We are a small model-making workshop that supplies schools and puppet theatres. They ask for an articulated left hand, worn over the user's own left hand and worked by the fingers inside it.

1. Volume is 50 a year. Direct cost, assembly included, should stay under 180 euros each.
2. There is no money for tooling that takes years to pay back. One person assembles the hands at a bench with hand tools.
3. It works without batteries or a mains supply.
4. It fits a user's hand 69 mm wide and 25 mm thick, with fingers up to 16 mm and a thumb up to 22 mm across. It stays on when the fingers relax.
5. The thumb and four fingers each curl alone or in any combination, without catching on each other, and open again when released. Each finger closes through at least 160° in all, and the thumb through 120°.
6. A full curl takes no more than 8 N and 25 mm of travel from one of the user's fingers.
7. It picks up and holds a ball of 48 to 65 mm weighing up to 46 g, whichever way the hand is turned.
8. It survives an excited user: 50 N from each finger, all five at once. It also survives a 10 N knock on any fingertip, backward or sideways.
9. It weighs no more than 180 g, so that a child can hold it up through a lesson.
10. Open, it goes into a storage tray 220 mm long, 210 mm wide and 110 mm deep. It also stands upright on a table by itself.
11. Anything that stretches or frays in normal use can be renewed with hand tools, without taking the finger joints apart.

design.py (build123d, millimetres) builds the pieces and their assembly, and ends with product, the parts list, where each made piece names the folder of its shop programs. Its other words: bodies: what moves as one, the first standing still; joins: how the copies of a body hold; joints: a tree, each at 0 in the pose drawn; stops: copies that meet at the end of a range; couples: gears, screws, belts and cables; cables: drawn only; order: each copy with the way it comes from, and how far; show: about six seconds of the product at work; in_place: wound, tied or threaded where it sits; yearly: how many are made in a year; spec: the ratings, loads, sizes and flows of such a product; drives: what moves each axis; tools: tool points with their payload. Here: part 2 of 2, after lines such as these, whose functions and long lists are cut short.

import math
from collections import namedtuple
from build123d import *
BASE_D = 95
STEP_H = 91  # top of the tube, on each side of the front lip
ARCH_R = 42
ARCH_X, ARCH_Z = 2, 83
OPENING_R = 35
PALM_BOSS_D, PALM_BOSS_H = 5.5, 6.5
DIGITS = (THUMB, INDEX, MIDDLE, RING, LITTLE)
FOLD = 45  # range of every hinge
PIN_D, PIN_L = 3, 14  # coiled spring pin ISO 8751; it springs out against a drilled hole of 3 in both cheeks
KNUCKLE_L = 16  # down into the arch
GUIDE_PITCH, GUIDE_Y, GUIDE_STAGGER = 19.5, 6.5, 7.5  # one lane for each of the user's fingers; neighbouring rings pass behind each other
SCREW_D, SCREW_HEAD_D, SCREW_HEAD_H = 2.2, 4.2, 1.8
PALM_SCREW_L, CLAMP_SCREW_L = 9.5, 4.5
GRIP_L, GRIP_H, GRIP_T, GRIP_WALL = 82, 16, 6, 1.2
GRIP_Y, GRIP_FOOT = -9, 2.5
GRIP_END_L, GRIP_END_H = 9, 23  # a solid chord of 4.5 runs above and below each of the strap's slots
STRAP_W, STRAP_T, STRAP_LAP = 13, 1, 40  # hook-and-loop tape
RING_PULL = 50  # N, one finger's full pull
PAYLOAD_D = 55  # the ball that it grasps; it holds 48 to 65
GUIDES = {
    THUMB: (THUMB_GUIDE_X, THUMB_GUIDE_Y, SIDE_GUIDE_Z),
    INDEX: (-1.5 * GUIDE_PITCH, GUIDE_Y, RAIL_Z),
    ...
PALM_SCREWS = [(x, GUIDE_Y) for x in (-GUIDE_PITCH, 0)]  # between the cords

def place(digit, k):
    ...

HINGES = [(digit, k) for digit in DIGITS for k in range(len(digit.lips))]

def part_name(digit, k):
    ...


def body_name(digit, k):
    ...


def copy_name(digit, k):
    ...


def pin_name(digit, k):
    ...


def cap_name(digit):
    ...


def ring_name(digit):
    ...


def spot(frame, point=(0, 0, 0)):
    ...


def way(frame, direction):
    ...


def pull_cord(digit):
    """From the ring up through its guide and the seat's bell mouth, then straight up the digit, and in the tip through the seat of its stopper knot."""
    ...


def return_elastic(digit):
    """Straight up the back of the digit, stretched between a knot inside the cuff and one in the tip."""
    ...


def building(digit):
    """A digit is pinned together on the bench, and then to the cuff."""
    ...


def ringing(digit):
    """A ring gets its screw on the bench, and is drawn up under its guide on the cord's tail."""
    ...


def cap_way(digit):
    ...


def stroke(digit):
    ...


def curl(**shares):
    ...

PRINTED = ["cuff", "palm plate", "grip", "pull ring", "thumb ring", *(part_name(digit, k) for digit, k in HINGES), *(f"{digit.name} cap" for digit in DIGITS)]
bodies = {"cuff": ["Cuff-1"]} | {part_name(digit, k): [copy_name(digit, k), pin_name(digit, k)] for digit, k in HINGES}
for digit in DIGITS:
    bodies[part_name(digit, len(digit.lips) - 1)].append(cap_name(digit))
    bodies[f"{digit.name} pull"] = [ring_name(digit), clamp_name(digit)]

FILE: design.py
product = {
    "name": "Printed cord-worked hand",
    "yearly": 50,
    "pieces": {
        **{name.capitalize(): {"folder": name.replace(" ", "_"), "material": "PA12", "finish": "#f3f0d4 plastic"} for name in PRINTED},
        "Pin": {"bought": f"coiled spring pin {PIN_D} x {PIN_L}, light duty, stainless, ISO 8751", "material": "stainless spring steel 301", "finish": "stainless steel", "grams": 0.35},
        "Palm screw": {"bought": f"TAPPING {SCREW_D}x{PALM_SCREW_L}"},
        "Clamp screw": {"bought": f"TAPPING {SCREW_D}x{CLAMP_SCREW_L}"},
        "Strap": {"bought": f"hook-and-loop strap {STRAP_W} x 250, double-sided", "material": "fabric", "finish": "#f3f0d4 fabric", "grams": 1.5},
    },
    "bodies": bodies,
    "joins": [
        ["Grip-1", "Cuff-1", "glue"],
        ["Strap-1", "Grip-1", "linked"],
        *([pin_name(digit, k), copy_name(digit, k), "press"] for digit, k in HINGES),
        *([cap_name(digit), copy_name(digit, len(digit.lips) - 1), "snap"] for digit in DIGITS),
    ],
    "joints": [
        *({"name": part_name(digit, k), "type": "hinge", "on": body_name(digit, k - 1), "moves": part_name(digit, k),
           "at": spot(place(digit, k)), "axis": way(place(digit, k), (1, 0, 0)), "range": [0, FOLD]} for digit, k in HINGES),
        *({"name": f"{digit.name} pull", "type": "cord", "on": "cuff", "moves": f"{digit.name} pull",
           "at": list(GUIDES[digit]), "axis": [0, 0, -1], "range": [0, stroke(digit)]} for digit in DIGITS),
    ],
    "stops": [{"joint": part_name(digit, k), "at": angle, "between": [copy_name(digit, k), copy_name(digit, k - 1)]} for digit, k in HINGES for angle in (0, FOLD)],
    "couples": [{"follows": part_name(digit, k), "drive": f"{digit.name} pull", "ratio": FOLD / stroke(digit), "cable": True} for digit, k in HINGES],
    "drives": [],  # worked by hand: it has no motor
    "tools": [{"on": "Palm plate-1", "at": [0, -PAYLOAD_D / 2, ARCH_Z + ARCH_R], "payload_kg": 0.046}],
    # No supply, board or wire. Five cords fold the digits, and a ring travels 4.7 mm a hinge.
    # A cord bends in the cuff by 60 degrees (index) to 150 (little finger), and after that only as its joints fold.
    # An elastic pulls 1.8 N open and 2.7 N curled: 9 to 13 N mm at each hinge, against 4 of a finger's weight. At a friction of 0.2, a full curl takes 5 to 6.5 N.
    # A full pull on a ring leaves at most 32 N at the cord's knot, which bears on 3 mm2 round its hole: 11 MPa.
    # The knots at the ends of cords and elastics, and the cords' turns on the rings, aren't drawn
    "cables": [*(pull_cord(digit) for digit in DIGITS), *(return_elastic(digit) for digit in DIGITS)],
    "order": [
        {"put": ["Cuff-1"]},
        *(step for digit in DIGITS for step in building(digit)),
        # With a digit straight its ways are in line, and a loop of thin wire draws the cord and the elastic through. The elastic's lower knot is tied
        # beforehand and seats on its boss; it is stretched and knotted at the open tip. There too the cord is passed through its seat, knotted and
        # drawn home. The cords go through their guides before the palm plate closes the arch.
        *({"put": [cap_name(digit)], "from": cap_way(digit), "travel": KNUCKLE_L} for digit in DIGITS),
        {"put": ["Palm plate-1"], "path": [[0, -GUIDE_Y - PALM_BOSS_D, 0], [0, 0, OPENING_R]]},
        {"put": [f"Palm screw-{n + 1}" for n in range(len(PALM_SCREWS))], "from": [0, 0, -1], "travel": STEP_H},
        *(step for digit in DIGITS for step in ringing(digit)),
        {"group": "grip", "steps": [{"put": ["Grip-1"]}, {"put": ["Strap-1"], "in_place": "threaded"}]},
        {"put": ["@grip"], "from": [0, 0, -1], "travel": GRIP_FOOT + GRIP_END_H + GRIP_H},
    ],
    "show": [
        {"move": curl(thumb=0.87, index=0.56, middle=0.52, ring=0.82, little=0.9), "seconds": 1.3},
        {"move": curl(), "seconds": 0.7},
        {"move": curl(thumb=1, index=1), "seconds": 0.8},
        {"move": curl(thumb=1, index=1, middle=1, ring=1, little=1), "seconds": 0.9},
        {"move": curl(thumb=1, middle=1, ring=1, little=1), "seconds": 0.7},
        {"move": curl(thumb=1, little=1), "seconds": 0.8},
        {"move": curl(), "seconds": 0.8},
    ],
    "spec": {
        "grams": 127,
        "size": [183, BASE_D, 200],
        # 10 N on a ring leave 25 N mm or more at its root, after friction and the elastic.
        "work": [{"drive": f"{digit.name} pull", "by": "finger", "out": part_name(digit, 0), "travel": FOLD, "newtons": 25} for digit in DIGITS],
        "loads": [
            *({"on": copy_name(digit, len(digit.lips) - 1), "newtons": 10, "way": way(place(digit, 0), push)}  # a knock on a fingertip, backward and sideways
              for digit in DIGITS for push in ((0, 1, 0), (1, 0, 0))),
            *({"on": ring_name(digit), "newtons": RING_PULL, "way": [0, 0, -1]} for digit in DIGITS),
            {"on": "Grip-1", "newtons": len(DIGITS) * RING_PULL, "way": [0, 0, 1]},  # all five at once
        ],
    },
}
